A school team needs a competition robot with a tall lift. It drives across indoor carpet, takes open frames of plastic pipe from the floor or a rack, and sets them on high goals. Matches last about two minutes. The team fits its own accessories and makes its own repairs between matches, with hand tools. One robot is built a year.

The competition supplies a 12 V, 18 Ah battery (181 × 76 × 167 mm), control units, four drive motors (64 mm across, 8 mm shaft, 5,300 rpm free, 2.4 N m stall) and four 200 × 30 mm wheels. If compressed air is used, it may be stored at up to 8.3 bar and used at up to 4.1 bar. One button must cut power to everything that moves.

A small machining and sheet-metal shop makes the robot. It can't pay for moulds or dies for one machine, and nobody there welds thin aluminium.

| Target | Limit |
|---|---|
| Game piece | 4 kg usual, 5.4 kg heaviest |
| Highest point of the gripping end | at least 2.8 m |
| Lowest point of the gripping end | 100 mm or less above the floor |
| Starting size, length × width × height | 965 × 711 × 1,524 mm; a larger robot may play only practice and demonstration matches |
| Mass without battery | 54.4 kg at most |
| Driving speed, empty, lift down | at least 2.5 m/s |
| From lowest to highest position | within 6 s |
| Stability | no tipping while driving with the heaviest piece at full reach |
| Accessories | M6 holes on a 25.4 mm pitch along the frame |
| Drive motor | changed between matches |
| Parts and material beyond the supplied kit | €3,500 |

---

**What 2.8 m asks of a short robot**

The heaviest piece weighs 5.4 kg × 9.81 = 53 N. The gripping end must travel from near the floor to almost twice the starting height. I put a shoulder 1,405 mm up on two posts and compare ways to lift from there.

| Option | Sized at the limits | Result |
|---|---|---|
| One-piece arm, raised to 53° | (2,800 − 1,405) / sin 53° = 1,747 mm long | Hanging 28° from vertical, it ends 137 mm below the floor |
| Telescoping mast | Several nested frames, each under 1,524 mm | Fits the starting box, but needs aligned rails and a hoist for every stage; too much fitting for this budget |
| Arm that lengthens by 500 mm | 1,506 mm drawn in, 2,006 mm out | Tip 74 mm above the floor, and 3.01 m at the top; chosen |

The price is length. With a prong 60 mm longer, hanging 30° from vertical, the robot would measure 1,037 mm. At just under 27° that arm would fit the length limit, but its tip would clear the floor by only 8 mm. So the arm hangs at 28° on the shorter prong, which leaves 90 mm behind the tip for the pipe. Lowered, the tip stands 88 mm ahead of the 874 mm frame: 962 mm in all. The lift cylinder stands steeper too. A banner that began 815 mm up would leave it 1 mm; this one begins at 845 mm and leaves 4 mm.

**Raising 170 N m**

The arm is worst when level and fully out. The piece gives 53 N × 2.006 m = 106 N m, and the arm itself about 60 N m more; I count 170 N m.

An electric shoulder at 40°/s needs 170 × 0.70 = 119 W. From a motor at half its free speed that takes about 400:1, which means several gear stages and a brake. An air cylinder does it without gears. It needs a brake too, because its closed-centre valve holds the height only while nothing leaks.

I choose a 50.8 mm bore and 508 mm stroke. At 4.1 bar it pushes 2,027 mm² × 0.41 MPa = 831 N. It acts on a bar 290 mm along the arm and 58 mm behind it. The 115° swing uses 494 mm of stroke.

| Axis | Needed | Available |
|---|---|---|
| Shoulder, level | 170 N m | 831 N × 0.295 m = 245 N m |
| Extension, level | about 300 N of guide friction at 0.2 | 831 N out, 749 N in |
| Turning on the spot, empty, each side | 18 N m | 20 N m at 40 A per motor, 69 N m at stall |

The shoulder cylinder gives 93 N m with the arm lowered and 154 N m at the top, where the load is smaller too. As a column 1,276 mm long, its 16 mm rod would buckle at about 3.9 kN.

A 25 mm bore on the extension would push only 201 N and stick. The budget settles the rest: both cylinders are the same catalogue size, so one spare serves either. That ends once the lift cylinder gets the rod lock it still lacks, which takes a longer rod.

**A light arm that doesn't sway**

Two 25 × 2.5 mm tubes run unbroken from shoulder to end bar. U-bolts hold the lift bar, so the tubes have no holes where bending peaks: about 130 N m over 2 × 906 mm³, or 72 MPa.

Bent stays start 634 mm apart on the shoulder shaft and meet the middle bar. They triangulate the arm sideways. Starting 684 mm apart they would brace it better, but the shaft would grow to 752 mm, wider than the starting box; this one is 702 mm long. The axle bolt heads count too. On a 700 mm frame they would measure 717 mm, so the frame is 692 mm wide and they measure 709 mm.

A 38 mm square tube slides between the rails in a split acetal guide. Its cylinder is pinned at both ends, and its nose floats in a slot, so arm sag puts no side load on the rod.

A prong enters the open pipe frame, which needs no powered gripper. Its tip has a 45° barb that the pipe can ride over once the goal carries the piece. The barb holds only while the prong points less than 45° below horizontal, so a piece is carried with the shoulder raised more than 17°.

**Four driven wheels**

With a load far forward, weight leaves the rear wheels. Driving only one pair and adding castors would waste grip, so all four are driven and the robot steers by skidding. The wheelbase is 517 mm and the track 594 mm. On the spot, each tyre's grip splits between drive and sideways scrub. At a grip of 1 and 134 N a wheel, 88 N of drive balances 101 N of scrub (88 × 594 = 101 × 517). That is 176 N a side, or 18 N m at the wheels.

Two motors a side drive one gear train: (50/14)² × 28/21 = 17:1. The free speed is 5,300 / 17 = 312 rpm, or 3.26 m/s. Stall gives 2 × 2.4 × 17 × 0.85 = 69 N m a side. The tyres slip first, at 27 N m a side, or 29 N m with the heaviest piece on board.

The motors stand 68 mm apart, which leaves 4 mm between cases. Each 20.75 mm pinion passes a 22 mm hole in the motor plate, so motor and pinion come out together once the outer plate is off.

**Making one, without dies or welding**

| Pieces | Material | Process and what it asks |
|---|---|---|
| Frame rails, side plates, trays, guards | aluminium 5052-H32 | laser, then brake where bent; 3 mm frame sheet with 4 mm inside bends; the side rails' flange holes would end less than 4 mm from a bend, so they are cut small and drilled to 6.6 mm after it |
| Posts, beam, arm rails, slider, prong tube | aluminium 6061-T6 | sawn and drilled in jigs; straight stock |
| Braces, stays | aluminium 6063-T6 | sawn and drilled; one bend in each stay |
| Gearbox plates | aluminium 6061-T6 | milled, bearing seats open to one face |
| Hubs, spacers, standoffs | aluminium 6061-T6 | turned |
| Gears, cluster shafts | case-hardening steel 16MnCr5 | hobbed, hardened, seats or bores ground |
| Output and shoulder shafts, lift bar | steel C45 | turned, ground |
| Side panels, banner | ABS | laser |
| Electronics board; cover | PC | routed; laser and hot bend |
| Guide, prong tip, skids | acetal (POM) | milled; turned; laser |
| Shaft sleeves | PVC | sawn pipe |
| Pivot tee, sensor housing | PA12 | powder printed, no mould |

Bolts and rivets replace welds. Where a bolt crosses a post, beam or brace, a sleeve passes one wall and clamps the other, so the tube can't collapse. Bearings, bronze bushes, chains, sprockets, cylinders, valves and tanks are bought.

**Air and wires across a moving shoulder**

The tanks hold about 5.1 l. Between 7.9 and 4.1 bar they release some 20 l of free air, and one full cycle of both cylinders uses about the same. There is no margin until the compressor catches up. How many cycles a two-minute match allows isn't shown: the compressor's flow up to 7.9 bar must be had from its maker, and a larger one or more tanks chosen if it falls short. The battery should last: even 120 A for two minutes takes 4 Ah. At such a current it gives far less than its rated 18 Ah, though, so a full match has to be tried.

Both pressure limits are met: a switch stops the compressor at 7.9 bar, a relief valve opens at 8.3, and the regulator passes at most 4.1.

The arm's hoses cross within 32 mm of the shoulder axis, so their length hardly changes as it swings. Leads and hoses are tied to the posts.

**Building and repairing it**

1. Bolt up the inner frame; add the battery tray, compressor and floor tanks.
2. Add the gearboxes, then the posts, then the outer rails with their wheels and chains.
3. Fit the beam, electronics tray, panels and braces.
4. Bring in the arm from the front, pass the shoulder shaft through, snap the slit sleeves onto it and add the stays.
5. Connect the air, test for leaks, and strap in the battery.

To change a motor, remove the hood, the gearbox foot and the outer plate. The battery strap needs only two wing screws.

**Check against the brief**

| Target | Verdict |
|---|---|
| 5.4 kg piece | Met by calculation; the shoulder has 1.4 times the torque needed |
| 2.8 m high | Met, 3.01 m |
| 100 mm low | Met, 74 mm; but the barb holds a piece only once the tip is about 340 mm up. Lower down the piece can slide off, so lifting one from the floor stays open: the tip needs a steeper barb that still lets go at the goal |
| Starting size | Met on the drawing: 962 mm long, 710 mm wide across the arm's wings and about 1,445 mm high. Only 3 mm of length and 1 mm of width are to spare, so the finished robot must be measured |
| 54.4 kg without battery | Estimated 54.5 − 5.6 = 48.9 kg, though a sum over all pieces comes nearer 52.5 kg. The rod lock, its longer rod and any larger compressor or further tanks must fit into the 1.9 kg then left; their mass is to be worked out, and the robot to be weighed |
| 2.5 m/s | 3.26 m/s free speed; to be tested on carpet |
| 6 s to the top | 3.5 s to swing and 1.7 s to extend, 5.2 s; to be tested |
| No tipping | To be tested. It should tip at about 0.21 g with the full load out; the controller allows 0.15 g |
| 25.4 mm holes | Met, 34 along each side-rail flange |
| Motor change | To be tested |
| One off button | Met; the main breaker cuts every motor and valve |
| €3,500 | Not costed; plain bushes, stock sections and no dies serve it, but the rod lock and a second kind of spare cylinder add to it. All pieces must be priced and totalled before release |

Some weak spots remain. Trapped air holds the arm, so a leak lets it sink, and it must be lowered before the air is vented. A spring-applied rod lock on the lift cylinder must hold it instead; the room for it has to be worked out, and a sudden stop tested for tipping. With the arm up, speed is limited to 1 m/s. With it extended, the robot turns only from standing, in pulses. By time alone, a pulse would turn it faster on carpet that grips less, so a gyro on the electronics board lets the controller end a pulse early; the rate at which it does so, and the limits themselves, still need trials. About 0.75 m of sleeved battery lead lies ahead of the breaker, which can't protect it, so a 200 A fuse sits on the battery's positive terminal. It must be slower to act than the 120 A breaker at every current; the makers' curves have to be compared before it is bought. Each spare battery needs its own. The gearboxes have a hood, not a seal, so carpet fibres can reach the grease; practice has to show how often it must be cleaned out and renewed.

**An arm that can sink**

The model that follows doesn't have the rod lock yet. The arm's hold and the untried turning hold up its release, even for practice.

design.py (build123d, millimetres) builds the pieces and their assembly, and ends with product, the parts list, where each made piece names the folder of its shop programs. Its other words: bodies: what moves as one, the first standing still; joins: how the copies of a body hold; joints: a tree, each at 0 in the pose drawn; stops: copies that meet at the end of a range; loops: pins that close a linkage; couples: gears, screws, belts and cables; rolls: how it runs on the floor; cables: drawn only; order: each copy with the way it comes from, and how far; show: about six seconds of the product at work; along: threaded on before the wire is fixed; carries: the load of its use; yearly: how many are made in a year; spec: the ratings, loads, sizes and flows of such a product; drives: what moves each axis; tools: tool points with their payload. Part 1 of 5:

FILE: design.py
"""Competition robot: a skid-steered base, two posts and a ladder arm that air cylinders lift and lengthen."""

import math
from collections import defaultdict
from functools import cache

from build123d import *


# x points forward, y to the left, z up. A size ending in _Y is measured from the centre line to either side.
# On the arm, _S is measured from the shoulder along the arm, and _N square to it, forward.

M4_HOLE, M5_HOLE, M6_HOLE, M10_HOLE = 4.5, 5.5, 6.6, 10.4
RIVET_D, RIVET_HOLE = 4.8, 4.9
PILOT_HOLE, SMALL_PILOT_HOLE, TAPPING_HOLE, SMALL_TAPPING_HOLE, KEY_HOLE = 2.8, 2.3, 3.8, 3.2, 8.5
M4_CLINCH_HOLE, M6_CLINCH_HOLE = 5.4, 8.7
CRUSH_D, CRUSH_HOLE = 12, 12.2  # where a bolt crosses a box tube, a sleeve passes one wall and clamps the other
G18, G18_PITCH, G14, G14_PITCH = 9.73, 0.907, 13.16, 1.337  # pipe threads G1/8 and G1/4

# ---- Frame
SHEET, BEND_R = 3, 4
FRAME_L, FRAME_W = 874, 692
WHEEL_D, TYRE_W, WHEEL_Y = 200, 30, 297
AXLE_Z = WHEEL_D / 2
RAIL_H, RAIL_FLANGE, HOLE_LINE = 40, 28, 14
RAIL_L = FRAME_L - 2 * (SHEET + BEND_R)
DECK = AXLE_Z + RAIL_H / 2
OUTER_Y, INNER_Y = FRAME_W / 2, 235
WALL_Y = INNER_Y + SHEET
HOLE_PITCH, HOLE_COUNT = 25.4, 34
RAIL_HOLES = [(k - (HOLE_COUNT - 1) / 2) * HOLE_PITCH for k in range(HOLE_COUNT)]
OUTER_BOLT_Y, INNER_BOLT_Y = OUTER_Y - HOLE_LINE, INNER_Y - HOLE_LINE
END_RAIL_HOLES_Y = [OUTER_BOLT_Y - k * HOLE_PITCH for k in range(4)] + [INNER_BOLT_Y, 100]
AXLE_SLOT = 6  # room to tension the chains
SKID_T, SKID_TOE, SKID_R, SKID_LIFT, SKID_EDGE, SKID_BOLTS_X = 10, 32, 12, 15, 12, RAIL_HOLES[1:3]  # two skids catch it when it rears, after 4 degrees

# ---- Posts and braces
POST_X, POST_TOP = -188, 1430
POST_W, POST_D, POST_WALL = 50, 30, 3
POST_Y, POST_IN_Y = INNER_Y - POST_D / 2, INNER_Y - POST_D
POST_BACK, POST_FRONT = POST_X - POST_W / 2, POST_X + POST_W / 2
SHOULDER_Z = 1405
POST_BOLTS_Z = (133, 220)
POST_PAIR_X = (POST_X - 12, POST_X + 12)
BOX, BOX_WALL = 20, 2
BRACE_Z, BRACE_LEAN, BRACE_TAIL, BRACE_L = 1058, 32.5, 20, 1098
BRACE_BOLTS, BRACE_RIVETS = (1000, 1085), (130, 430, 700)
BRACE_FOOT_LEG, BRACE_FOOT_L = 30, 44
DIAGONAL_Z, DIAGONAL_LEAN, DIAGONAL_TAIL = 1185, 25, 20
BEAM_Z, BEAM_BOLT_PITCH = 343, 24
BEAM_BACK, BEAM_TOP = POST_BACK - POST_D, BEAM_Z + POST_W / 2
BEAM_BOLTS_Z = (BEAM_Z - BEAM_BOLT_PITCH / 2, BEAM_Z + BEAM_BOLT_PITCH / 2)
DIAGONAL_L = (DIAGONAL_Z - BEAM_TOP) / math.cos(math.radians(DIAGONAL_LEAN))
DIAGONAL_RIVETS = (DIAGONAL_L - 57, DIAGONAL_L - 24)
GUSSET_OUTLINE = [(130, 325), (195, 325), (195, 362), (141, 434), (116, 434)]
GUSSET_RIVETS_Y = (145, 180)
BRACKET_LEG, BRACKET_WALL, BRACKET_H, BRACKET_GAP = 50, 5, 36, 20
BRACKET_BOLTS, ANCHOR_REACH, ANCHOR_HOLE = (18, 38), 35, 12.05
ANCHOR_X = POST_BACK + ANCHOR_REACH
PANEL_BOTTOM, PANEL_TOP, PANEL_RIVETS_Z = 435, 1030, (500, 680, 950)
BANNER_BOTTOM, BANNER_TOP, BANNER_RIVETS_Z = 845, 1034, (865, 1014)  # between the lift cylinder's way and the hose tie
LIGHT_Z, LIGHT_D, LIGHT_H = 1268, 22, 40
POST_TIES_Z, LEADS_Y = (425, 1041), (226, 230)  # ties that hold the leads behind the posts

# ---- Side plates and trays
PLATE_BACK, PLATE_FRONT, PLATE_BOTTOM, PLATE_TOP = -280, 406, 85, 238
PLATE_BOLTS_X = [RAIL_HOLES[k] for k in (6, 12, 22, 32)]
CABLE_HOLE_D, CABLE_HOLE_AT = 30, (142, 210)
FEED_Z, FEED_TIES_X, FEED_TIE_PITCH = 155, (-55, 55), 12  # the battery's positive lead is tied along the right side plate
TRAY_BOTTOM, TRAY_H, TRAY_FLANGE, TRAY_BACK, TRAY_FRONT = PLATE_TOP + BOX, 93, 28, -158, 122
TRAY_Z, TRAY_TOP = TRAY_BOTTOM + TRAY_H / 2, TRAY_BOTTOM + TRAY_H
TRAY_RIVETS_Z = (TRAY_Z - 16, TRAY_Z + 16)
CROSS_X, CROSS_L = 90, 640
TRAY_SCREWS_X, TRAY_SCREW_Y = (-120, CROSS_X), WALL_Y - 18
UPRIGHT_X, UPRIGHT_W, UPRIGHT_ENDS, UPRIGHT_RIVETS_Z = 111, 20, (128, 344), (142, 225)
BOARD_T, BOARD_BACK, BOARD_FRONT, BOARD_W = 6, -155, 265, 460
BOARD_Z = TRAY_BOTTOM + SHEET + BOARD_T
FEED_HOLE, MOTOR_HOLE, COMPRESSOR_HOLE, WAY_D = (-50, -130), (238, 120), (112, 20), 25  # cable ways
COVER_T, COVER_BACK, COVER_R, COVER_ARC, COVER_LIP = 2, -135, 200, 60, 8
BATTERY = (181, 76, 167)  # 12 V 18 Ah
FUSE = (22, 18, 10)  # on the battery's positive stud; the last size is how far it stands above the stud
BATTERY_BOLTS_X = (RAIL_HOLES[3], RAIL_HOLES[5])
BATTERY_X, BATTERY_Y, BATTERY_Z = sum(BATTERY_BOLTS_X) / 2, -80, DECK + SHEET
BATTERY_TRAY_W, BATTERY_TRAY_LIP = 84, 25
STRAP_T, STRAP_R, STRAP_W, STRAP_SPAN, STRAP_FOOT, STRAP_BOLT = 3, 4, 25, 184, 32, 115
KEEPER_L, KEEPER_SPAN, KEEPER_DROP, KEEPER_RIVETS = 40, BATTERY_TRAY_W - 2 * SHEET, 30, (-10, 10)  # a channel on the strap, as wide as the tray, holds the case fore and aft
PAD_L, PAD_T, PAD_FITTED, PAD_AT = 30, 6, 4, 70  # foam under the strap, squeezed by a third
STRAP_H = BATTERY[2] + PAD_FITTED
PLUG_X, PLUG_Z, PLUG_HALF_L, PLUG_LAP, PLUG_H, PLUG_SCREWS_AT = -211.5, 178, 48, 14, 16, (14, 33)  # SB50 connector, on the main breaker's side
FLOOR_W, FLOOR_Z, FLOOR_BOLT_X = 126, AXLE_Z - RAIL_H / 2, 2 * HOLE_PITCH  # two floor trays hang under the inner rails
COMPRESSOR_X, COMPRESSOR_Y, COMPRESSOR_FEET, MOUNT_H = RAIL_HOLES[29], -60, (100, 84), 15

# ---- Gearbox
MODULE_1, MODULE_2, PINION_TEETH, GEAR_TEETH, SHIFT, BACKLASH = 1.25, 1.5, 14, 50, 0.3, 0.1
CENTRES_1, CENTRES_2 = (module * (PINION_TEETH + GEAR_TEETH) / 2 for module in (MODULE_1, MODULE_2))
OUTPUT_Z = 152
CLUSTER_Z = OUTPUT_Z + CENTRES_2
MOTOR_X = 34
MOTOR_Z = CLUSTER_Z + math.sqrt(CENTRES_1**2 - MOTOR_X**2)
MOTOR_BEARING = math.degrees(math.acos(MOTOR_X / CENTRES_1))  # of the forward motor, seen from the cluster shaft
MOTOR_D, MOTOR_L, MOTOR_PILOT, MOTOR_SHAFT, MOTOR_SHAFT_L, MOTOR_SCREW_PITCH = 64, 110, 19, 8, 32, 50.8  # CIM face
PILOT_RING_D, PILOT_RING_L, PILOT_FLANGE_D, PILOT_FLANGE_T = 22, 5, 25, 0.9  # a loose ring centres each motor in a hole that its pinion passes
PILOT_RECESS_D, PILOT_RECESS_T = 26, 1
CASE_L, CASE_TOP, CASE_T, MOTOR_PLATE_T, CASE_R, CASE_GAP = 156, 255, 10, 8, 4, 27
CASE_OUT_Y = OUTER_BOLT_Y - 10  # leaves room for the heads of the foot's bolts
GEARS_Y = CASE_OUT_Y - CASE_T - CASE_GAP
MOTOR_Y = GEARS_Y - MOTOR_PLATE_T
CASE_BOLT_X, CASE_BOLTS_Z, GEAR_STANDOFF_D, CHAIN_STANDOFF_D = 68, (135, 245), 14, 12
DOWEL_D, DOWEL_L, DOWEL_SEAT_L, DOWEL_FIT = 10, 3, 3.5, 0.02  # the gear standoffs' ends dowel the two plates together
WHEEL_BEARING, CLUSTER_BEARING, OUTPUT_BEARING = (10, 26, 8), (12, 24, 6), (15, 28, 7)  # 6000, 6901, 6902
SEAT_RELIEF, SEAT_LEDGE, SEAT_FLOAT = 1, 2, 0.3
PINION_W, FIRST_GEAR_W, OUTPUT_GEAR_W, CLUSTER_TEETH_W = 12, 10, 11, 12
PINION_AT, FIRST_GEAR_AT, CLUSTER_TEETH_AT = 2, 3, 14  # along the gearbox shafts, 0 is the motor plate's inner face
PINION_SPACER, RETAINER_D, RETAINER_T = (12, 8.2, 7), 15, 0.4  # each pinion slides onto its key, between a spacer and a push-on ring
CLUSTER_SEAT_D, CLUSTER_COLLAR, OUTPUT_COLLAR, OUTPUT_BOSS_D, OUTPUT_HUB_D, GEAR_BOSS = 14, 16, 19, 19, 28, 1.5
PRESS_FIT, BUSH_FIT, SEAT_FIT, SLIP_FIT, LEAD_IN = 0.02, 0.04, 0.01, 0.03, 0.5  # inner rings are pressed on (m5); outer rings slide into the plates (H7)
PINION_KEY, CLUSTER_KEY, OUTPUT_KEY = (2, 10, 1.2, 1), (5, 12, 3, 2.3), (5, 25, 3, 2.3)  # DIN 6885: width, length, depth in shaft, in hub; 85 MPa on the output keys when the wheels slip
ROOT_R, KEY_CHAMFER = 0.5, 0.25  # inside corners of the hardened gears, and the edges of the keys
HOOD_T, HOOD_R, HOOD_GAP, HOOD_SHORT, HOOD_SCREW_X, HOOD_THREAD = 1.5, 2, 0.5, 198, 52, 10
FOOT_LEG, FOOT_BOLT_X = 25, RAIL_HOLES[18]
BREAKER_Y, BREAKER_Z, BREAKER_BASE, BREAKER_SCREW_PITCH = 302, 192, 6, 62

# ---- Chains (ISO 606 06B) and wheels
CHAIN_PITCH, ROLLER_D, TOOTH_W, LINK_H, LINK_WAIST, CHAIN_IN, CHAIN_W, CHAIN_PIN_L = 9.525, 6.35, 5.3, 8.2, 6.6, 5.72, 12, 13.5
DRIVE_TEETH, WHEEL_TEETH, FRONT_LINKS, REAR_LINKS = 21, 28, 90, 70
FRONT_CHAIN_Y, REAR_CHAIN_Y, DRIVE_HUB_D, DRIVE_HUB_L = 267.5, 249.5, 38, 30  # each lane has room inboard for the connecting link, which stands out 3.3 further
SPROCKET_Y = (FRONT_CHAIN_Y + REAR_CHAIN_Y) / 2
RIM_D, WHEEL_HUB_D, WHEEL_HUB_W, WHEEL_BOSS_D, WHEEL_BOSS_W, WHEEL_SPOKES = 176, 60, 28, 34, 34, 6
WHEEL_PCD, WHEEL_SCREWS, WHEEL_SINK, SPROCKET_BORE, HUB_L = 47.6, 6, 4, 38, 36
SPACER_D, SPACER_BORE, SPACER_FLANGE_D, SPACER_FLANGE_T = 15, 10.2, 25, 4  # the flanges bridge the axles' slots
MIDDLE_SPACER_D, SPACER_NOSE, SPACER_LEAD_IN = 21, 2, 0.3  # the wheel's bore centres the spacer between its bearings
GUARD_GAP, GUARD_SKIRT, GUARD_FLANGE, GUARD_START, GUARD_NOTCH = 6, 19, 20, 80, 5  # guards cover the upper runs; the lower ones lie open between the rails
GUARD_SCREW_Z, GUARD_SCREW_IN, GUARDS = 12, 10, {"front": (260, 90, 41), "rear": (165, 165, 26)}  # lengths of each guard and of its flange, and its width

# ---- Arm
ARM_LEAN, LIFT_RANGE, REACH_RANGE = 28, 115, 500
SHAFT_D, SHAFT_END_D, SHAFT_Y, SHAFT_THREAD, SHAFT_CROSS_HOLE, RUNNING_FIT, SHAFT_LEAD_IN = 12, 10, 351, 22, 4.2, 0.04, 0.2
BUSH_D, BUSH_L, BUSH_FLANGE_D, BUSH_FLANGE = 18, 12, 24, 3
SLEEVE_D, SLEEVE_WALL, END_PLAY, STAY_PLAY = 17.1, 2.3, 0.6, 0.2  # 3/8 inch PVC pipe
SLEEVE_SLIT = 11  # the sleeves between the posts snap onto the shaft once it is in; their slits face back
TUBE_D, TUBE_WALL, TUBE_Y, TUBE_TAIL, TUBE_SEAT = 25, 2.5, 114, 28, 25.1
STAY_D, STAY_WALL, STAY_Y, STAY_TAIL, STAY_KNEE_S, STAY_ANGLE, STAY_R, STAY_TIP = 20, 2, 317, 22, 150, 16.6, 100, 16
STAY_PLUG_D, STAY_PLUG_L, STAY_PLUG_HEAD = STAY_D - 2 * STAY_WALL - 0.3, 30, 2
BORE, STROKE, BARREL_D, BARREL_L, NOSE_D, NOSE_L = 50.8, 508, 52.6, 686, 32, 22
EYE_W, EYE_R, EYE_L, CAP_L, PORTS_S, PISTON_S, PISTON_L = 19, 14, 26, 32, (41, 668), 100, 32
NEEDLE_D, NEEDLE_H = 7, 1.5  # the screws that set the end cushions
REED, REED_S = (6, 5, 28), PISTON_S + 20  # it senses the piston drawn in
ROD_D, ROD_THREAD, ROD_THREAD_L, ROD_PITCH, STROKE_SPARE, STOP_D, STOP_T = 16, 12, 24, 1.25, 4, 30, 12
ROD_FLATS, ROD_FLATS_L = 13, 8
ROD_S, ROD_HOLE_L = BARREL_L + NOSE_L + STOP_T, ROD_THREAD_L + 5
LIFT_BAR_S, LIFT_BAR_N, LIFT_BAR_D, LIFT_BAR_Y = 290, -58, 20, 165  # one straight bar, so far back that the reach cylinder swings clear of it
U_BOLT_D, U_BOLT_SPAN, U_BOLT_PAST = 6, TUBE_D + 6, 11
SADDLE_L, SADDLE_W, SADDLE_SEAT = 44, 26, 5
ROD_EYE_D, ROD_EYE_W, ROD_EYE_SHANK, ROD_EYE_BUSH = 34, 25, 26, 26
MID_T, MID_Y, MID_BACK_N, MID_BOSS_D, MID_STEP_Y, NOSE_NUT_AF, NOSE_NUT_H = 12, 175, -37.5, 50, 138, 41, 8
MID_GAP, NOSE_SLOT, NOSE_SWING = 1, NOSE_D + 2, (-18, 8)  # pinned at both ends, the reach cylinder swings as the arm sags (11 here at full load) and takes no side load
MID_S = BARREL_L + MID_GAP + MID_T / 2
STAY_END_Y = STAY_Y - (MID_S - STAY_KNEE_S) * math.tan(math.radians(STAY_ANGLE))
STAY_LEG = (MID_S - STAY_KNEE_S) / math.cos(math.radians(STAY_ANGLE))
SLIDER_W, SLIDER_WALL, SLIDER_S, SLIDER_END = 38, 2, 712, 1350
PLUG_W, PLUG_L, PLUG_CHAMFER = 33.8, 50, 1
KNUCKLE_L, KNUCKLE_H, KNUCKLE_T = 52, 26, 33
END_S, END_W, END_T, END_Y = 1280, 30, 5, 155
WIDE_W, WIDE_T, WIDE_Y = 20, 10, 350
GUIDE_L, GUIDE_W, GUIDE_H, GUIDE_PLAY, GUIDE_BOLT_Y = 60, 74, 27, 0.4, 28
GUIDE_S = END_S - END_W / 2
BLOCK_W = 36
STOP_BLOCK_L, STOP_BLOCK_H, STOP_BLOCK_T = 12, 20, 10
STOP_S, PRONG_BOLT_S = GUIDE_S - REACH_RANGE - STOP_BLOCK_L / 2, 1338
PRONG_S, PRONG_END, WRAP_D, WRAP_T = SLIDER_END - PLUG_L, 1440, 28, 1.8  # the wrap is stretched on
WRAP_TIE_S, TAPES_S, TAPE_W, TAPE_T, TAPE_GUM = 1362, (1410, 1434), 10, 0.4, 0.02
TIP_L, TIP_D, TIP_BELLY, TIP_POINT, TIP_SPIGOT, TIP_PIN_D, TIP_PIN_L, TIP_PIN_BACK = 66, 42, 39, 4, 30, 4, 24, 15
TIP_NECK_D, TIP_NECK_L, TIP_BARB = 30, 16, 45
WING_IN_Y, WING_OUT_Y, WING_TOP_S, WING_BOTTOM_S, WING_R, WING_RIVETS_Y = 170, 355, 1220, 1335, 90, (195, 325)
TEE_D, TEE_BARREL_D, TEE_UP, TEE_DOWN, TEE_END_Y, TEE_SCREW_Y, TEE_SCREW_SEAT, PRINT_PLAY = 33, 28, 36, 34, 173, 160, 12, 0.4
POT_D, POT_T, POT_HUB_D, POT_HUB_L, POT_LUG_W, POT_LUG_R, POT_FLOAT, POT_SCREW_AT = 38, 12, 18, 25, 12, 27, 1, 20
POT_AT = BUSH_FLANGE + POT_FLOAT
HOUSING_D, HOUSING_T, HOUSING_TAIL, HOUSING_SCREW_DROP = 48, 19, 62, 50
RIB_GRIP, CAP_WALL = 0.25, 1.3  # by how much the ribs of the tube caps fold, and their wall
TIE_W, TIE_T, BAND_W, TIE_S, HOSE_D = 4.8, 1.3, 12, 160, 6
HOSE_CROSSINGS, LEAD_CROSSING = [(-10, -30), (8, -26)], (-20, -29)  # s and n at which the arm's two hoses and its lead run beside the shaft
MAIN_D, MOTOR_WIRE_D, BRANCH_D, SIGNAL_D = 7, 4, 3, 3

# ---- Air supply and controls
TANK_D, TANK_L, TANK_BOSS, TANK_Z, TANK_TIES_Z, TIE_HOLE, TIE_HOLE_IN = 50, 153, 7, 536, (468, 578), 6, 7
TANK_Y = POST_IN_Y - TANK_D / 2
STORE_D, STORE_L, STORE_BOSS, STORE_WALL, STORE_DISH, STORE_X, STORE_TIE_Y = 100, 350, 7, 2.5, 30, RAIL_HOLES[15], 90  # two more tanks lie under the board
VALVE_Z, VALVE_H, VALVE_T, VALVE_L, VALVE_COILS, VALVE_PORT_X = 729, 38, 20, 48, 38, 10
MANIFOLD_Y, MANIFOLD_L, MANIFOLD_T, MANIFOLD_H, MANIFOLD_BORE_Z, MANIFOLD_BOLT_Z = 110, 100, 25, 40, 347, 331
MANIFOLD_PORTS, MANIFOLD_BOLTS, MANIFOLD_TOP, PORT_DEPTH, PORT_DRILL = (-35, 0, 35), (-35, -5), 363, 9, 8.8
BLEED_PORTS, BLEED_DEPTH, BLEED_X, CHECK_VALVE_L = (-27, -9, 9, 27), 7.5, -325, 30  # one bleed from each cylinder line
REGULATOR_Y, REGULATOR_Z, REGULATOR_W, REGULATOR_SCREW_PITCH = -120, 367, 40, 24
ELBOW_AXIS, ELBOW_REACH, FITTING_H, Y_PITCH = 14, 21, 19, 13
UNIT_BASE, TERMINAL_H, SOCKET_H, HEADER_H, STUD_D, STUD_H = 3.5, 14, 6, 7, 9, 12
CONTROLLER_AT, RADIO_AT, BACKUP_AT, SENSOR_BOARD_AT = (-85, 135), (-100, 8), (-118, -72), (-115, -160)
GYRO_AT, GYRO_HOLES, GYRO_H = (-50, -65), [(-13, 0), (13, 0)], 10
MAIN_PANEL_AT, BRANCH_PANEL_AT = (36, -150), (36, -28)
RELAYS_AT = [(45, y) for y in (70, 120, 170)]
DRIVERS_AT = [(170, y) for y in (-165, -75, 75, 165)]
CONTROLLER_HOLES, RADIO_HOLES, BACKUP_HOLES = [(0, -69), (0, 69)], [(-44, 0), (44, 0)], [(0, -31), (0, 31)]
PANEL_HOLES, RELAY_HOLES, DRIVER_HOLES = [(-34, -48), (-34, 48)], [(-24, -17), (24, 17)], [(-29, -23), (29, 23)]
PCB, PCB_HOLES, PCB_HOLE, PCB_LIFT = (50, 36, 1.6), [(x, y) for x in (-21, 21) for y in (-14, 14)], 3.2, 5
PCB_PLUGS = {"J1": (13, 0), "J2": (-13, 3), "J3": (-13, -7)}
UNITS_ON_BOARD = [(CONTROLLER_AT, CONTROLLER_HOLES), (RADIO_AT, RADIO_HOLES), (BACKUP_AT, BACKUP_HOLES), (GYRO_AT, GYRO_HOLES), (MAIN_PANEL_AT, PANEL_HOLES), (BRANCH_PANEL_AT, PANEL_HOLES), *[(at, RELAY_HOLES) for at in RELAYS_AT], *[(at, DRIVER_HOLES) for at in DRIVERS_AT]]
UNIT_SCREWS = [(x + u, y + v) for (x, y), holes in UNITS_ON_BOARD for u, v in holes]
PCB_SCREWS = [(SENSOR_BOARD_AT[0] + u, SENSOR_BOARD_AT[1] + v) for u, v in PCB_HOLES]

# ---- What the controller allows. With the full load out it tips at 0.21 g, and stowed at 0.47 g
STOWED_TO, EASE_OVER, EASE_SPEED = 20, 15, 15  # degrees of the shoulder; it eases into both ends at so many degrees a second
DRIVE_LIMITS = {"stowed": {"m_per_s2": 4, "newton_metres": 11, "m_per_s": 3.3}, "arm up": {"m_per_s2": 1.5, "newton_metres": 4.7, "m_per_s": 1}}  # starting and braking, as the mean of both sides
TURN_SHARE, TURN_RAMP, TURN_PAUSE = 0.4, 0.2, 0.5  # turning with the arm up: share of full voltage, seconds to rise or fall, seconds between pulses

SIDES = (-1, 1)
UP, DOWN = (Align.CENTER, Align.CENTER, Align.MIN), (Align.CENTER, Align.CENTER, Align.MAX)
X, Y, Z = Vector(1, 0, 0), Vector(0, 1, 0), Vector(0, 0, 1)


# ======== Sizes that are worked out


def radial(r, angle):
    return Vector(r * math.cos(math.radians(angle)), r * math.sin(math.radians(angle)))


def pitch_radius(teeth):
    return CHAIN_PITCH / 2 / math.sin(math.pi / teeth)


def chain_centres(links):
    """The distance between the sprockets at which a chain of so many links is taut."""
    centres = links * CHAIN_PITCH / 3
    for _ in range(10):
        a = math.asin((pitch_radius(DRIVE_TEETH) - pitch_radius(WHEEL_TEETH)) / centres)
        centres = (links - DRIVE_TEETH * (0.5 + a / math.pi) - WHEEL_TEETH * (0.5 - a / math.pi)) * CHAIN_PITCH / 2 / math.cos(a)
    return centres


def chain_path(links, wheel_x):
    """A chain's pins, clockwise from where it leaves the drive sprocket, and the angle of a tooth gap of the wheel's sprocket."""
    wheel, r1, r2 = Vector(wheel_x, AXLE_Z - OUTPUT_Z), pitch_radius(DRIVE_TEETH), pitch_radius(WHEEL_TEETH)
    heading, a = math.degrees(math.atan2(wheel.Y, wheel.X)), math.degrees(math.asin((r1 - r2) / wheel.length))
    leaves, returns = heading + 90 - a, heading - 90 + a
    run, wrap = wheel.length * math.cos(math.radians(a)) / CHAIN_PITCH, WHEEL_TEETH * (0.5 - a / 180)
    first, pins = (leaves - 90) * DRIVE_TEETH / 360 % 1, []
    for s in (first + k for k in range(links)):
        if s < run:
            pins.append(radial(r1, leaves) + radial(s * CHAIN_PITCH, leaves - 90))
        elif s < run + wrap:
            pins.append(wheel + radial(r2, leaves - (s - run) * 360 / WHEEL_TEETH))
        elif s < 2 * run + wrap:
            pins.append(wheel + radial(r2, returns) + radial((s - run - wrap) * CHAIN_PITCH, returns - 90))
        else:
            pins.append(radial(r1, returns - (s - 2 * run - wrap) * 360 / DRIVE_TEETH))
    return pins, leaves - (first - run) * 360 / WHEEL_TEETH


def meshed(angle, teeth, toward, mate_teeth):
    """The angle of a gear that meshes with another, which stands at angle and has it in the direction toward."""
    return toward + 180 - (180 - (toward - angle) * teeth) / mate_teeth


def on_brace(along):
    """x and z of a point on a brace's centre line, measured down from its top bolt."""
    return POST_X + along * math.sin(math.radians(BRACE_LEAN)), BRACE_Z - along * math.cos(math.radians(BRACE_LEAN))


def brace_front(z):
    return POST_X + (BRACE_Z - z) * math.tan(math.radians(BRACE_LEAN)) + BOX / 2 / math.cos(math.radians(BRACE_LEAN))


def on_diagonal(along):
    """y and z of a point on the diagonal's centre line, measured down from its top bolt."""
    return -POST_Y + along * math.sin(math.radians(DIAGONAL_LEAN)), DIAGONAL_Z - along * math.cos(math.radians(DIAGONAL_LEAN))


FRONT_X, REAR_X = (way * math.sqrt(chain_centres(links) ** 2 - (OUTPUT_Z - AXLE_Z) ** 2) for way, links in ((1, FRONT_LINKS), (-1, REAR_LINKS)))


def guard_plane(end, side):
    """The middle of a chain guard's underside, on the side plate: x along the chain's upper run, y outward."""
    wheel, r = Vector(FRONT_X if end == "front" else REAR_X, AXLE_Z - OUTPUT_Z), pitch_radius(DRIVE_TEETH)
    way = math.copysign(1, wheel.X)
    slope = way * math.degrees(math.asin(wheel.Y / wheel.length) + math.asin((pitch_radius(WHEEL_TEETH) - r) / wheel.length))
    run, up = (Plane.XZ.from_local_coords(radial(1, slope + turn)) for turn in (0, 90))
    middle = Vector(0, side * WALL_Y, OUTPUT_Z) + up * (r + LINK_H / 2 + GUARD_GAP) + run * way * (GUARD_START + GUARDS[end][0] / 2)
    return Plane(middle, x_dir=run * side, z_dir=up)


def guard_screws(end):
    return [(s * (GUARDS[end][1] / 2 - GUARD_SCREW_IN), 0, GUARD_SCREW_Z) for s in SIDES]


WEB_HOLES = [x for x in RAIL_HOLES if min(abs(x - FRONT_X), abs(x - REAR_X)) > 16]
CASE_BOLTS = [(s * CASE_BOLT_X, z) for z in CASE_BOLTS_Z for s in SIDES]
MOTORS = [(MOTOR_X, MOTOR_BEARING), (-MOTOR_X, 180 - MOTOR_BEARING)]
MOTOR_SCREWS = [tuple(Vector(x, MOTOR_Z) + radial(MOTOR_SCREW_PITCH / 2, bearing + turn))[:2] for x, bearing in MOTORS for turn in (-90, 90)]
ARM = Location((POST_X, 0, SHOULDER_Z), (0, 90 - ARM_LEAN, 0))
ANCHOR, LIFT_PIN = Vector(ANCHOR_X, 0, BEAM_Z), (ARM * Pos(LIFT_BAR_S, 0, LIFT_BAR_N)).position
LIFT = Location(ANCHOR, (0, -math.degrees(math.atan2(LIFT_PIN.Z - ANCHOR.Z, LIFT_PIN.X - ANCHOR.X)), 0))
ROD_EYE_L = (LIFT_PIN - ANCHOR).length - ROD_S
HUB_Y = WHEEL_Y - WHEEL_HUB_W / 2 - HUB_L
FRONT_FLANGE_L, REAR_FLANGE_L = (WHEEL_Y - WHEEL_HUB_W / 2 - y - TOOTH_W / 2 for y in (FRONT_CHAIN_Y, REAR_CHAIN_Y))
OUTER_SPACER_L, INNER_SPACER_L = OUTER_Y - SHEET - WHEEL_Y - WHEEL_BOSS_W / 2, HUB_Y - WALL_Y
MIDDLE_SPACER_L = WHEEL_Y + WHEEL_BOSS_W / 2 - HUB_Y - 2 * WHEEL_BEARING[2]
OUTER_SLEEVE_L = STAY_Y - STAY_D / 2 - INNER_Y - BUSH_FLANGE - END_PLAY
MIDDLE_SLEEVE_L = POST_IN_Y - BUSH_FLANGE - TUBE_Y - TUBE_D / 2 - END_PLAY
INNER_SLEEVE_L = TUBE_Y - TUBE_D / 2 - EYE_W / 2 - END_PLAY
LIFT_SLEEVE_L = TUBE_Y - SADDLE_L / 2 - ROD_EYE_W / 2 - END_PLAY
CLUSTER_SEAT = FIRST_GEAR_AT + FIRST_GEAR_W
CLUSTER_KEY_AT, OUTPUT_KEY_AT, SPROCKET_KEY_AT = CLUSTER_SEAT / 2, (GEAR_BOSS + CASE_GAP) / 2, SPROCKET_Y - GEARS_Y
OUTPUT_SHAFT_BACK = SPROCKET_KEY_AT - DRIVE_HUB_L / 2 - 1
OUTPUT_HUB_L = CASE_GAP - 2 * GEAR_BOSS - OUTPUT_GEAR_W


# ======== Features that several pieces share


def drill(d, depth, way, *points):
    """Holes of that depth, which start at the points and run along way."""
    with Locations(*[Plane(Vector(p), z_dir=way) for p in points]):
        tool = Cylinder(d / 2, depth, align=UP, mode=Mode.PRIVATE)
    return tool


def drilled(blank, holes):
    """A sawn piece less its holes: rows of diameter, depth, way and starting points."""
    with BuildPart() as part:
        add(blank)
        for d, depth, way, points in holes:
            add(drill(d, depth, way, *points), mode=Mode.SUBTRACT)
    return part.part


def sleeved(depth, wall, way, points):
    """The holes for bolts through a box tube, whose crush sleeves go in at these points."""
    return [(M6_HOLE, depth, way, points), (CRUSH_HOLE, wall, way, points)]


def channel(width, flange, t=SHEET, r=BEND_R):
    """The section of a bent channel: the web's outer face on y = 0, the flanges toward +y."""
    with BuildSketch() as section:
        with Locations((0, flange)):
            RectangleRounded(width, 2 * flange, r + t)
            RectangleRounded(width - 2 * t, 2 * (flange - t), r, mode=Mode.SUBTRACT)
            Rectangle(width, flange, align=(Align.CENTER, Align.MIN), mode=Mode.SUBTRACT)
    return section.sketch


def box_section(w, h, wall):
    with BuildSketch() as section:
        Rectangle(w, h)
        Rectangle(w - 2 * wall, h - 2 * wall, mode=Mode.SUBTRACT)
    return section.sketch


def tube_section(d, wall):
    with BuildSketch() as section:
        Circle(d / 2)
        Circle(d / 2 - wall, mode=Mode.SUBTRACT)
    return section.sketch


def spacer(d, bore, length):
    with BuildPart() as sleeve:
        extrude(tube_section(d, (d - bore) / 2), length)
        chamfer(sleeve.edges().filter_by(GeomType.CIRCLE).sort_by(SortBy.RADIUS)[-2:], LEAD_IN)
    return sleeve.part


def angle_section(leg, wall):
    with BuildSketch() as section:
        Polygon((0, 0), (leg, 0), (leg, wall), (wall, wall), (wall, leg), (0, leg), align=None)
    return section.sketch


def half_section(*points):
    """The half section of a turned piece, from its radii and heights."""
    with BuildSketch() as section:
        with BuildLine():
            Polyline(*points, close=True)
        make_face()
    return Plane.XZ * section.sketch


def turned(*points):
    with BuildPart() as part:
        revolve(half_section(*points), Axis.Z)
    return part.part


@cache
def gear_section(module, teeth, shift):
    """Involute teeth of 20 degrees, one of them centred on +x."""
    r, pressure = module * teeth / 2, math.radians(20)
    base, root, tip = r * math.cos(pressure), r - module * (1.25 - shift), r + module * (1 + shift)
    thickness, start = module * (math.pi / 2 + 2 * shift * math.tan(pressure)) - BACKLASH, max(base, root)
    radii = [start + (tip - start) * (k / 5) ** 1.5 for k in range(6)]
    halves = [math.degrees(thickness / 2 / r + math.tan(pressure) - pressure - math.tan(a) + a) for a in (math.acos(base / radius) for radius in radii)]
    with BuildSketch() as section:
        with BuildLine():
            for at in (k * 360 / teeth for k in range(teeth)):
                for s in SIDES:
                    Spline(*[radial(radius, at + s * half) for radius, half in zip(radii, halves)])
                    if start > root:
                        Line(radial(root, at + s * halves[0]), radial(start, at + s * halves[0]))
                ThreePointArc(radial(tip, at - halves[-1]), radial(tip, at), radial(tip, at + halves[-1]))
                ThreePointArc(radial(root, at + halves[0]), radial(root, at + 180 / teeth), radial(root, at + 360 / teeth - halves[0]))
        make_face()
    return section.sketch


@cache
def sprocket_section(teeth):
    """Teeth for the roller chain, with a gap on +x."""
    r, seat, step = pitch_radius(teeth), 0.51 * ROLLER_D, 360 / teeth
    with BuildSketch() as section:
        with BuildLine():
            for at in (k * step for k in range(teeth)):
                roller, tip = radial(r, at), r + 0.33 * ROLLER_D
                left, right = roller + radial(seat, at + 122), roller + radial(seat, at - 122)
                ThreePointArc(right, radial(r - seat, at), left)
                Polyline(left, radial(tip, at + 0.47 * step), radial(tip, at + 0.53 * step), radial(r, at + step) + radial(seat, at + step - 122))
        make_face()
    return section.sketch


def keyed_bore(d, key):
    with BuildSketch() as section:
        Circle(d / 2)
        RectangleRounded(d / 2 + key[3], key[0], ROOT_R, align=(Align.MIN, Align.CENTER))
    return section.sketch


def key_seat(d, key, at):
    """The outline of a closed keyway on its floor, on the +x side of a shaft along z."""
    with BuildSketch() as seat:
        SlotOverall(key[1], key[0])
    return Plane((d / 2 - key[2], 0, at), x_dir=Z, z_dir=X) * seat.sketch


# ======== Frame


def make_side_rail():
    with BuildPart() as rail:
        extrude(Plane.YZ * channel(RAIL_H, RAIL_FLANGE), RAIL_L / 2, both=True)
        with BuildSketch():
            with Locations(*[(x, 0) for x in WEB_HOLES]):
                Circle(M6_HOLE / 2)
            with Locations((FRONT_X, 0), (REAR_X, 0)):
                SlotCenterToCenter(AXLE_SLOT, M10_HOLE)
        extrude(amount=SHEET, mode=Mode.SUBTRACT)
        add(drill(M6_HOLE, RAIL_H, Y, *[(x, -RAIL_H / 2, HOLE_LINE) for x in RAIL_HOLES]), mode=Mode.SUBTRACT)
    return rail.part


def make_end_rail():
    height, holes = RAIL_H + 2 * SHEET, [s * y for y in END_RAIL_HOLES_Y for s in SIDES]
    with BuildPart() as rail:
        extrude(Plane.YZ * channel(height, RAIL_FLANGE), FRAME_W / 2, both=True)
        add(drill(M6_HOLE, SHEET, Z, *[(x, 0, 0) for x in holes]), mode=Mode.SUBTRACT)
        add(drill(M6_HOLE, height, Y, *[(x, -height / 2, (FRAME_L / 2 - RAIL_HOLES[-1])) for x in holes]), mode=Mode.SUBTRACT)
    return rail.part


SKID_BACK, SKID_SHOULDER = -FRAME_L / 2, AXLE_Z - RAIL_H / 2 - SHEET


def skid_blank():
    """Its shoulder bears under the end rail."""
    rear, front, top = SKID_BOLTS_X[0] - SKID_EDGE, SKID_BOLTS_X[1] + SKID_EDGE, AXLE_Z + SKID_EDGE
    with BuildPart() as skid:
        with BuildSketch() as outline:
            Polygon((SKID_BACK, SKID_SHOULDER), (SKID_BACK, SKID_LIFT), (SKID_BACK + SKID_TOE, SKID_LIFT), (front, SKID_SHOULDER), (front, top), (rear, top), (rear, SKID_SHOULDER), align=None)
            fillet(outline.vertices().filter_by(lambda v: v.Y > SKID_LIFT + 1), 2)
            fillet(outline.vertices().group_by(Axis.Y)[0], SKID_R)
        extrude(amount=SKID_T)
    return skid.part


def make_skid():
    return drilled(skid_blank(), [(M6_HOLE, SKID_T, Z, [(x, AXLE_Z) for x in SKID_BOLTS_X])])


def make_side_plate():
    """Ties post, brace and gearbox to the inner rail."""
    nose = BRACE_Z - (PLATE_FRONT - brace_front(BRACE_Z)) / math.tan(math.radians(BRACE_LEAN))
    with BuildPart() as plate:
        with BuildSketch() as outline:
            Polygon((PLATE_BACK, PLATE_BOTTOM), (PLATE_FRONT, PLATE_BOTTOM), (PLATE_FRONT, nose), (brace_front(PLATE_TOP), PLATE_TOP), (CASE_L / 2, PLATE_TOP), (CASE_L / 2, CASE_TOP), (-CASE_L / 2, CASE_TOP), (-CASE_L / 2, PLATE_TOP), (PLATE_BACK, PLATE_TOP), align=None)
            with Locations((0, MOTOR_Z)):  # the motors pass this notch
                SlotCenterToCenter(2 * MOTOR_X, MOTOR_D + 3, mode=Mode.SUBTRACT)
                Rectangle(2 * MOTOR_X + 36, MOTOR_D, align=(Align.CENTER, Align.MIN), mode=Mode.SUBTRACT)
            fillet(outline.vertices().filter_by(lambda v: v.X < -CASE_L or v.X > CASE_L), 5)
            with Locations(*[(x, AXLE_Z) for x in PLATE_BOLTS_X], *[(POST_X, z) for z in POST_BOLTS_Z], *map(on_brace, BRACE_BOLTS), *CASE_BOLTS):
                Circle(M6_HOLE / 2, mode=Mode.SUBTRACT)
            with Locations((FRONT_X, AXLE_Z), (REAR_X, AXLE_Z)):
                SlotCenterToCenter(AXLE_SLOT, M10_HOLE, mode=Mode.SUBTRACT)
            with Locations(*[(UPRIGHT_X, z) for z in UPRIGHT_RIVETS_Z]):
                Circle(RIVET_HOLE / 2, mode=Mode.SUBTRACT)
            with Locations(*[(p.X, p.Z) for end in GUARDS for p in map(guard_plane(end, 1).from_local_coords, guard_screws(end))]):
                Circle(M4_HOLE / 2, mode=Mode.SUBTRACT)
            with Locations(*[(x, FEED_Z + s * FEED_TIE_PITCH / 2) for x in FEED_TIES_X for s in SIDES]):
                Circle(TIE_HOLE / 2, mode=Mode.SUBTRACT)
            with Locations(CABLE_HOLE_AT):
                Circle(CABLE_HOLE_D / 2, mode=Mode.SUBTRACT)
        extrude(amount=SHEET)
    return plate.part


def make_upright():
    with BuildPart() as strip:
        with Locations((0, 0, UPRIGHT_ENDS[0])):
            Box(UPRIGHT_W, SHEET, UPRIGHT_ENDS[1] - UPRIGHT_ENDS[0], align=UP)
        add(drill(RIVET_HOLE, SHEET, Y, *[(0, -SHEET / 2, z) for z in UPRIGHT_RIVETS_Z + TRAY_RIVETS_Z]), mode=Mode.SUBTRACT)
    return strip.part


POST_SIDE_BOLTS_Z = (*POST_BOLTS_Z, BRACE_Z)
POST_CROSS_BOLTS_Z = {-1: (*BEAM_BOLTS_Z, DIAGONAL_Z), 1: BEAM_BOLTS_Z}


def post_holes(side):
    """The right post takes the diagonal and the battery's socket, the left one the angle sensor."""
    outer, front, outward, pair = side * POST_D / 2, POST_W / 2, Y * side, [x - POST_X for x in POST_PAIR_X]
    return [
        *sleeved(POST_D, POST_WALL, outward, [(0, -outer, z) for z in POST_SIDE_BOLTS_Z]),
        *sleeved(POST_W, POST_WALL, -X, [(front, 0, z) for z in POST_CROSS_BOLTS_Z[side]]),
        (RIVET_HOLE, POST_WALL, -outward, [(x, outer, z) for x in pair for z in TRAY_RIVETS_Z] + [(0, outer, z) for z in PANEL_RIVETS_Z]),
        (RIVET_HOLE, POST_WALL, -X, [(front, 0, z) for z in BANNER_RIVETS_Z]),
        (PILOT_HOLE, POST_WALL, outward, [(x, -outer, z) for x in pair for z in (VALVE_Z, *[SHOULDER_Z - HOUSING_SCREW_DROP] * (side > 0))] + [(PLUG_X + x - POST_X, -outer, PLUG_Z) for x in PLUG_SCREWS_AT] * (side < 0)),
        (TIE_HOLE, POST_W, -X, [(front, side * TIE_HOLE_IN - outer, z) for z in TANK_TIES_Z]),
    ]


def post(side):
    with BuildPart() as tube:
        extrude(Plane.XY.offset(DECK) * box_section(POST_W, POST_D, POST_WALL), POST_TOP - DECK)
        add(drill(BUSH_D - BUSH_FIT, POST_D, Y, (0, -POST_D / 2, SHOULDER_Z)), mode=Mode.SUBTRACT)
    return drilled(tube.part, post_holes(side))


def make_right_post():
    return post(-1)


def make_left_post():
    return post(1)


BRACE_HOLES = [*sleeved(BOX, BOX_WALL, -Y, [(0, BOX / 2, z) for z in (0, *BRACE_BOLTS)]), (RIVET_HOLE, BOX_WALL, Y, [(0, -BOX / 2, z) for z in BRACE_RIVETS])]
DIAGONAL_HOLES = [*sleeved(BOX, BOX_WALL, Y, [(0, -BOX / 2, 0)]), (RIVET_HOLE, BOX_WALL, -Y, [(0, BOX / 2, z) for z in DIAGONAL_RIVETS])]


def make_brace():
    with BuildPart() as brace:
        extrude(Plane.XY.offset(-BRACE_TAIL) * box_section(BOX, BOX, BOX_WALL), BRACE_TAIL + BRACE_L)
    return drilled(brace.part, BRACE_HOLES)


BRACE_END_BOLT = on_brace(BRACE_BOLTS[-1])
BRACE_FOOT_X, BRACE_FOOT_Z = (RAIL_HOLES[-1] + BRACE_END_BOLT[0]) / 2, DECK + SHEET
BRACE_FOOT_HOLES = [(M6_HOLE, SHEET, way, [(s * (RAIL_HOLES[-1] - BRACE_FOOT_X), y, z) for s in SIDES]) for way, y, z in ((Z, HOLE_LINE, 0), (Y, 0, BRACE_END_BOLT[1] - BRACE_FOOT_Z))]


def make_brace_foot():
    """Ties a brace's end to the front corner bolt; it is drilled for either side."""
    with BuildPart() as foot:
        extrude(Plane.YZ * angle_section(BRACE_FOOT_LEG, SHEET), BRACE_FOOT_L / 2, both=True)
    return drilled(foot.part, BRACE_FOOT_HOLES)


def make_diagonal():
    with BuildPart() as diagonal:
        extrude(Plane.XY.offset(-DIAGONAL_TAIL) * box_section(BOX, BOX, BOX_WALL), DIAGONAL_TAIL + DIAGONAL_L + BOX)
        split(bisect_by=Plane(Location((0, 0, DIAGONAL_L), (0, -DIAGONAL_LEAN, 0))), keep=Keep.BOTTOM)
    return drilled(diagonal.part, DIAGONAL_HOLES)


def make_long_crush_sleeve():
    return spacer(CRUSH_D, M6_HOLE, POST_W - POST_WALL)


def make_crush_sleeve():
    return spacer(CRUSH_D, M6_HOLE, POST_D - POST_WALL)


def make_short_crush_sleeve():
    return spacer(CRUSH_D, M6_HOLE, BOX - BOX_WALL)


def make_gusset():
    with BuildPart() as gusset:
        with BuildSketch() as outline:
            Polygon(*GUSSET_OUTLINE, align=None)
            fillet(outline.vertices(), 4)
            with Locations(*map(on_diagonal, DIAGONAL_RIVETS), *[(y, BEAM_Z) for y in GUSSET_RIVETS_Y]):
                Circle(RIVET_HOLE / 2, mode=Mode.SUBTRACT)
        extrude(amount=SHEET)
    return gusset.part


BEAM_FRONT_BOLTS = [(s * POST_Y, z - BEAM_Z) for s in SIDES for z in BEAM_BOLTS_Z] + [(s * (BRACKET_GAP / 2 + y), 0) for s in SIDES for y in BRACKET_BOLTS]
BEAM_BACK_BOLTS = [(MANIFOLD_Y + y, MANIFOLD_BOLT_Z - BEAM_Z) for y in MANIFOLD_BOLTS] + [(REGULATOR_Y + s * REGULATOR_SCREW_PITCH / 2, REGULATOR_Z - REGULATOR_SCREW_PITCH / 2 - BEAM_Z) for s in SIDES]
BEAM_HOLES = [
    *sleeved(POST_D, POST_WALL, X, [(-POST_D / 2, y, z) for y, z in BEAM_FRONT_BOLTS]),
    *sleeved(POST_D, POST_WALL, -X, [(POST_D / 2, y, z) for y, z in BEAM_BACK_BOLTS]),
    (RIVET_HOLE, POST_WALL, -X, [(POST_D / 2, y, 0) for y in GUSSET_RIVETS_Y]),
]


def make_anchor_beam():
    """Lies along y behind the posts; the lift cylinder stands on it."""
    with BuildPart() as beam:
        extrude(Plane.XZ * box_section(POST_D, POST_W, POST_WALL), INNER_Y, both=True)
    return drilled(beam.part, BEAM_HOLES)


def make_anchor_bracket():
    with BuildPart() as bracket:
        extrude(angle_section(BRACKET_LEG, BRACKET_WALL), BRACKET_H / 2, both=True)
        add(drill(ANCHOR_HOLE, BRACKET_WALL, Y, (ANCHOR_REACH, 0, 0)), mode=Mode.SUBTRACT)
        add(drill(M6_HOLE, BRACKET_WALL, X, *[(0, y, 0) for y in BRACKET_BOLTS]), mode=Mode.SUBTRACT)
    return bracket.part


def make_side_panel():
    with BuildPart() as panel:
        with BuildSketch() as outline:
            Polygon((POST_BACK, PANEL_BOTTOM), (brace_front(PANEL_BOTTOM), PANEL_BOTTOM), (brace_front(PANEL_TOP), PANEL_TOP), (POST_BACK, PANEL_TOP), align=None)
            fillet(outline.vertices(), 2)
            with Locations(*[(POST_X, z) for z in PANEL_RIVETS_Z], *map(on_brace, BRACE_RIVETS)):
                Circle(RIVET_HOLE / 2, mode=Mode.SUBTRACT)
        extrude(amount=SHEET)
    return panel.part


def make_banner():
    with BuildPart() as banner:
        with BuildSketch():
            with Locations((0, (BANNER_BOTTOM + BANNER_TOP) / 2)):
                RectangleRounded(2 * INNER_Y, BANNER_TOP - BANNER_BOTTOM, 2)
            with Locations(*[(s * POST_Y, z) for s in SIDES for z in BANNER_RIVETS_Z]):
                Circle(RIVET_HOLE / 2, mode=Mode.SUBTRACT)
        extrude(amount=SHEET)
    return banner.part


# ======== Trays and cover

TRAY_TONGUE = TRAY_H - 2 * (SHEET + BEND_R) - 4


def make_tray_side():
    with BuildPart() as side:
        extrude(Plane.YZ.offset(TRAY_BACK) * channel(TRAY_H, TRAY_FLANGE), TRAY_FRONT - TRAY_BACK)
        with Locations((POST_BACK, 0)):  # the tongue that lies on the post
            Box(TRAY_BACK - POST_BACK, TRAY_TONGUE, SHEET, align=(Align.MIN, Align.CENTER, Align.MIN))
        add(drill(RIVET_HOLE, SHEET, Z, *[(x, z - TRAY_Z, 0) for x in (*POST_PAIR_X, UPRIGHT_X) for z in TRAY_RIVETS_Z]), mode=Mode.SUBTRACT)
        add(drill(M4_CLINCH_HOLE, TRAY_H, Y, *[(x, -TRAY_H / 2, WALL_Y - TRAY_SCREW_Y) for x in TRAY_SCREWS_X]), mode=Mode.SUBTRACT)  # the cover's nuts go in whichever flange is on top
    return side.part


CROSS_HOLES = [(d, depth, Z, [(0, s * TRAY_SCREW_Y, -BOX / 2) for s in SIDES]) for d, depth in ((M4_HOLE, BOX), (KEY_HOLE, BOX_WALL))]


def make_cross_tube():
    """Its screws' heads pass the lower wall and clamp the upper one."""
    with BuildPart() as tube:
        extrude(Plane.XZ * box_section(BOX, BOX, BOX_WALL), CROSS_L / 2, both=True)
    return drilled(tube.part, CROSS_HOLES)


BOARD_BOLTS = [(x, s * TRAY_SCREW_Y) for x in TRAY_SCREWS_X for s in SIDES]
BOARD_WAYS = [FEED_HOLE, COMPRESSOR_HOLE, *[(MOTOR_HOLE[0], s * MOTOR_HOLE[1]) for s in SIDES]]
BOARD_R = 10


def make_electronics_board():
    with BuildPart() as board:
        with BuildSketch(Plane.XY.offset(-BOARD_T)):
            with Locations(((BOARD_BACK + BOARD_FRONT) / 2, 0)):
                RectangleRounded(BOARD_FRONT - BOARD_BACK, BOARD_W, BOARD_R)
            for d, points in ((M4_HOLE, BOARD_BOLTS), (WAY_D, BOARD_WAYS), (SMALL_PILOT_HOLE, UNIT_SCREWS + PCB_SCREWS)):
                with Locations(*points):
                    Circle(d / 2, mode=Mode.SUBTRACT)
        extrude(amount=BOARD_T)
    return board.part


def make_cover():
    end = 90 - COVER_ARC
    with BuildPart() as cover:
        with BuildSketch(Plane.XZ):
            with BuildLine():
                centre, lip = Vector(TRAY_FRONT, -COVER_R), radial(COVER_LIP, end - 90)
                for r in (COVER_R, COVER_R + COVER_T):
                    Line((COVER_BACK, r - COVER_R), centre + radial(r, 90))
                    ThreePointArc(centre + radial(r, 90), centre + radial(r, 90 - COVER_ARC / 2), centre + radial(r, end))
                    Line(centre + radial(r, end), centre + radial(r, end) + lip)
                Line((COVER_BACK, 0), (COVER_BACK, COVER_T))
                Line(centre + radial(COVER_R, end) + lip, centre + radial(COVER_R + COVER_T, end) + lip)
            make_face()
        extrude(amount=INNER_Y, both=True)
        add(drill(M4_HOLE, COVER_T, Z, *[(x, y, 0) for x, y in BOARD_BOLTS]), mode=Mode.SUBTRACT)
    return cover.part


BATTERY_TRAY_BOLTS = [(s * INNER_BOLT_Y, x - BATTERY_X) for s in SIDES for x in BATTERY_BOLTS_X]
STRAP_NUTS = [(BATTERY_Y + s * STRAP_BOLT, 0) for s in SIDES]

def make_battery_tray():
    with BuildPart() as tray:
        extrude(Plane.YZ * channel(BATTERY_TRAY_W, BATTERY_TRAY_LIP), BOARD_W / 2, both=True)
        add(drill(M6_HOLE, SHEET, Z, *BATTERY_TRAY_BOLTS), mode=Mode.SUBTRACT)
        add(drill(M6_CLINCH_HOLE, SHEET, Z, *STRAP_NUTS), mode=Mode.SUBTRACT)
    return tray.part


def make_battery_strap():
    inner, outer, top, foot = STRAP_SPAN / 2, STRAP_SPAN / 2 + STRAP_T, STRAP_H, STRAP_SPAN / 2 + STRAP_T + STRAP_FOOT
    with BuildPart() as strap:
        with BuildSketch(Plane.XZ) as section:
            Polygon((inner, 0), (foot, 0), (foot, STRAP_T), (outer, STRAP_T), (outer, top + STRAP_T), (-outer, top + STRAP_T), (-outer, STRAP_T), (-foot, STRAP_T), (-foot, 0), (-inner, 0), (-inner, top), (inner, top), align=None)
            for corners, r in ((((inner, 0), (outer, top + STRAP_T)), STRAP_R + STRAP_T), (((outer, STRAP_T), (inner, top)), STRAP_R)):
                fillet([v for v in section.vertices() if any(math.dist((abs(v.X), v.Y), corner) < 0.01 for corner in corners)], r)
        extrude(amount=STRAP_W / 2, both=True)
        add(drill(M6_HOLE, STRAP_T, Z, *[(s * STRAP_BOLT, 0) for s in SIDES]), mode=Mode.SUBTRACT)
        add(drill(RIVET_HOLE, STRAP_T, Z, *[(x, 0, top) for x in KEEPER_RIVETS]), mode=Mode.SUBTRACT)
    return strap.part


def make_battery_keeper():
    with BuildPart() as keeper:
        extrude(Plane.YZ * channel(KEEPER_SPAN + 2 * SHEET, KEEPER_DROP), KEEPER_L / 2, both=True)
        add(drill(RIVET_HOLE, SHEET, Z, *[(x, 0) for x in KEEPER_RIVETS]), mode=Mode.SUBTRACT)
    return keeper.part


COMPRESSOR_MOUNTS = [(s * COMPRESSOR_FEET[1] / 2, COMPRESSOR_Y + t * COMPRESSOR_FEET[0] / 2) for s in SIDES for t in SIDES]
FLOOR_BOLTS = [(s * FLOOR_BOLT_X, t * INNER_BOLT_Y) for s in SIDES for t in SIDES]


def make_floor_tray():
    """One carries the compressor, the other two tanks."""
    with BuildPart() as tray:
        with BuildSketch():
            RectangleRounded(FLOOR_W, BOARD_W, 5)
            for d, points in ((M6_HOLE, FLOOR_BOLTS), (M4_HOLE, COMPRESSOR_MOUNTS)):
                with Locations(*points):
                    Circle(d / 2, mode=Mode.SUBTRACT)
        extrude(amount=SHEET)
    return tray.part


# ======== Gearbox

BEARING_SEATS = [(CLUSTER_Z, CLUSTER_BEARING), (OUTPUT_Z, OUTPUT_BEARING)]


def case_plate(thickness, relief, spare=0):
    """A gearbox plate with its inner face on z = 0. Its seats are so much deeper than the bearings, and a relief behind each clears the inner ring."""
    with BuildPart() as plate:
        with BuildSketch():
            with Locations((0, (DECK + CASE_TOP) / 2)):
                RectangleRounded(CASE_L, CASE_TOP - DECK, CASE_R)
        extrude(amount=-thickness)
        with Locations(*CASE_BOLTS):
            CounterBoreHole(M6_HOLE / 2, DOWEL_D / 2, DOWEL_SEAT_L)
        for z, (_, d, width) in BEARING_SEATS:
            with Locations((0, z, 0)):
                Cylinder((d + SEAT_FIT) / 2, width + spare, align=DOWN, mode=Mode.SUBTRACT)
                Cylinder(d / 2 - SEAT_LEDGE, width + relief, align=DOWN, mode=Mode.SUBTRACT)
                Cone((d + SEAT_FIT) / 2, d / 2 + LEAD_IN, LEAD_IN, align=DOWN, mode=Mode.SUBTRACT)
        add(drill(4, HOOD_THREAD + 4, -Y, *[(s * HOOD_SCREW_X, CASE_TOP, -thickness / 2) for s in SIDES]), mode=Mode.SUBTRACT)  # M4
    return plate.part


def make_outer_plate():
    """Slides off bearings and dowels by hand, and lays the motors' screws open."""
    return case_plate(CASE_T, SEAT_RELIEF, SEAT_FLOAT)


def make_motor_plate():
    with BuildPart() as plate:
        add(case_plate(MOTOR_PLATE_T, MOTOR_PLATE_T))
        add(drill(PILOT_RING_D, MOTOR_PLATE_T, -Z, *[(x, MOTOR_Z) for x, _ in MOTORS]), mode=Mode.SUBTRACT)
        add(drill(PILOT_RECESS_D, PILOT_RECESS_T, Z, *[(x, MOTOR_Z, -MOTOR_PLATE_T) for x, _ in MOTORS]), mode=Mode.SUBTRACT)
        add(drill(M5_HOLE, MOTOR_PLATE_T, -Z, *MOTOR_SCREWS), mode=Mode.SUBTRACT)
    return plate.part


def stepped(d, end_d, start, end, *steps):
    """The corners of a turned piece from its lower end up. It has end_d at each end where a step is given, and d between; both ends are chamfered."""
    low, high = steps
    r, first, last = d / 2, (d, end_d)[low > 0] / 2, (d, end_d)[high > 0] / 2
    return [(first - LEAD_IN, start), (first, start + LEAD_IN), *[(first, start + low), (r, start + low)] * (low > 0), *[(r, end - high), (last, end - high)] * (high > 0), (last, end - LEAD_IN), (last - LEAD_IN, end)]


def bored(outline, bore, lead_in=0):
    """Turns that outline about a bore, whose mouths may be chamfered."""
    r, start, end = bore / 2, outline[0][1], outline[-1][1]
    return turned(*outline, (r + lead_in, end), *[(r, end - lead_in), (r, start + lead_in)] * (lead_in > 0), (r + lead_in, start))


PILOT_RING_BORE = MOTOR_PILOT + SLIP_FIT
PILOT_RING_OUTLINE = [(PILOT_FLANGE_D / 2, 0), *stepped(PILOT_FLANGE_D, PILOT_RING_D - DOWEL_FIT, 0, PILOT_RING_L, 0, PILOT_RING_L - PILOT_FLANGE_T)[2:]]
GEAR_STANDOFF_OUTLINE = stepped(GEAR_STANDOFF_D, DOWEL_D - DOWEL_FIT, -DOWEL_L, CASE_GAP + DOWEL_L, DOWEL_L, DOWEL_L)


def make_pilot_ring():
    return bored(PILOT_RING_OUTLINE, PILOT_RING_BORE)


def make_gear_standoff():
    return bored(GEAR_STANDOFF_OUTLINE, 6)  # tapped M6 right through


def make_chain_standoff():
    return spacer(CHAIN_STANDOFF_D, M6_HOLE, MOTOR_Y - WALL_Y)


def roots(builder, d, *heights):
    """The circles in which a boss of that diameter meets a gear's faces."""
    return [edge for edge in builder.edges().filter_by(GeomType.CIRCLE) if math.isclose(edge.radius, d / 2) and any(abs(edge.arc_center.Z - z) < 0.01 for z in heights)]
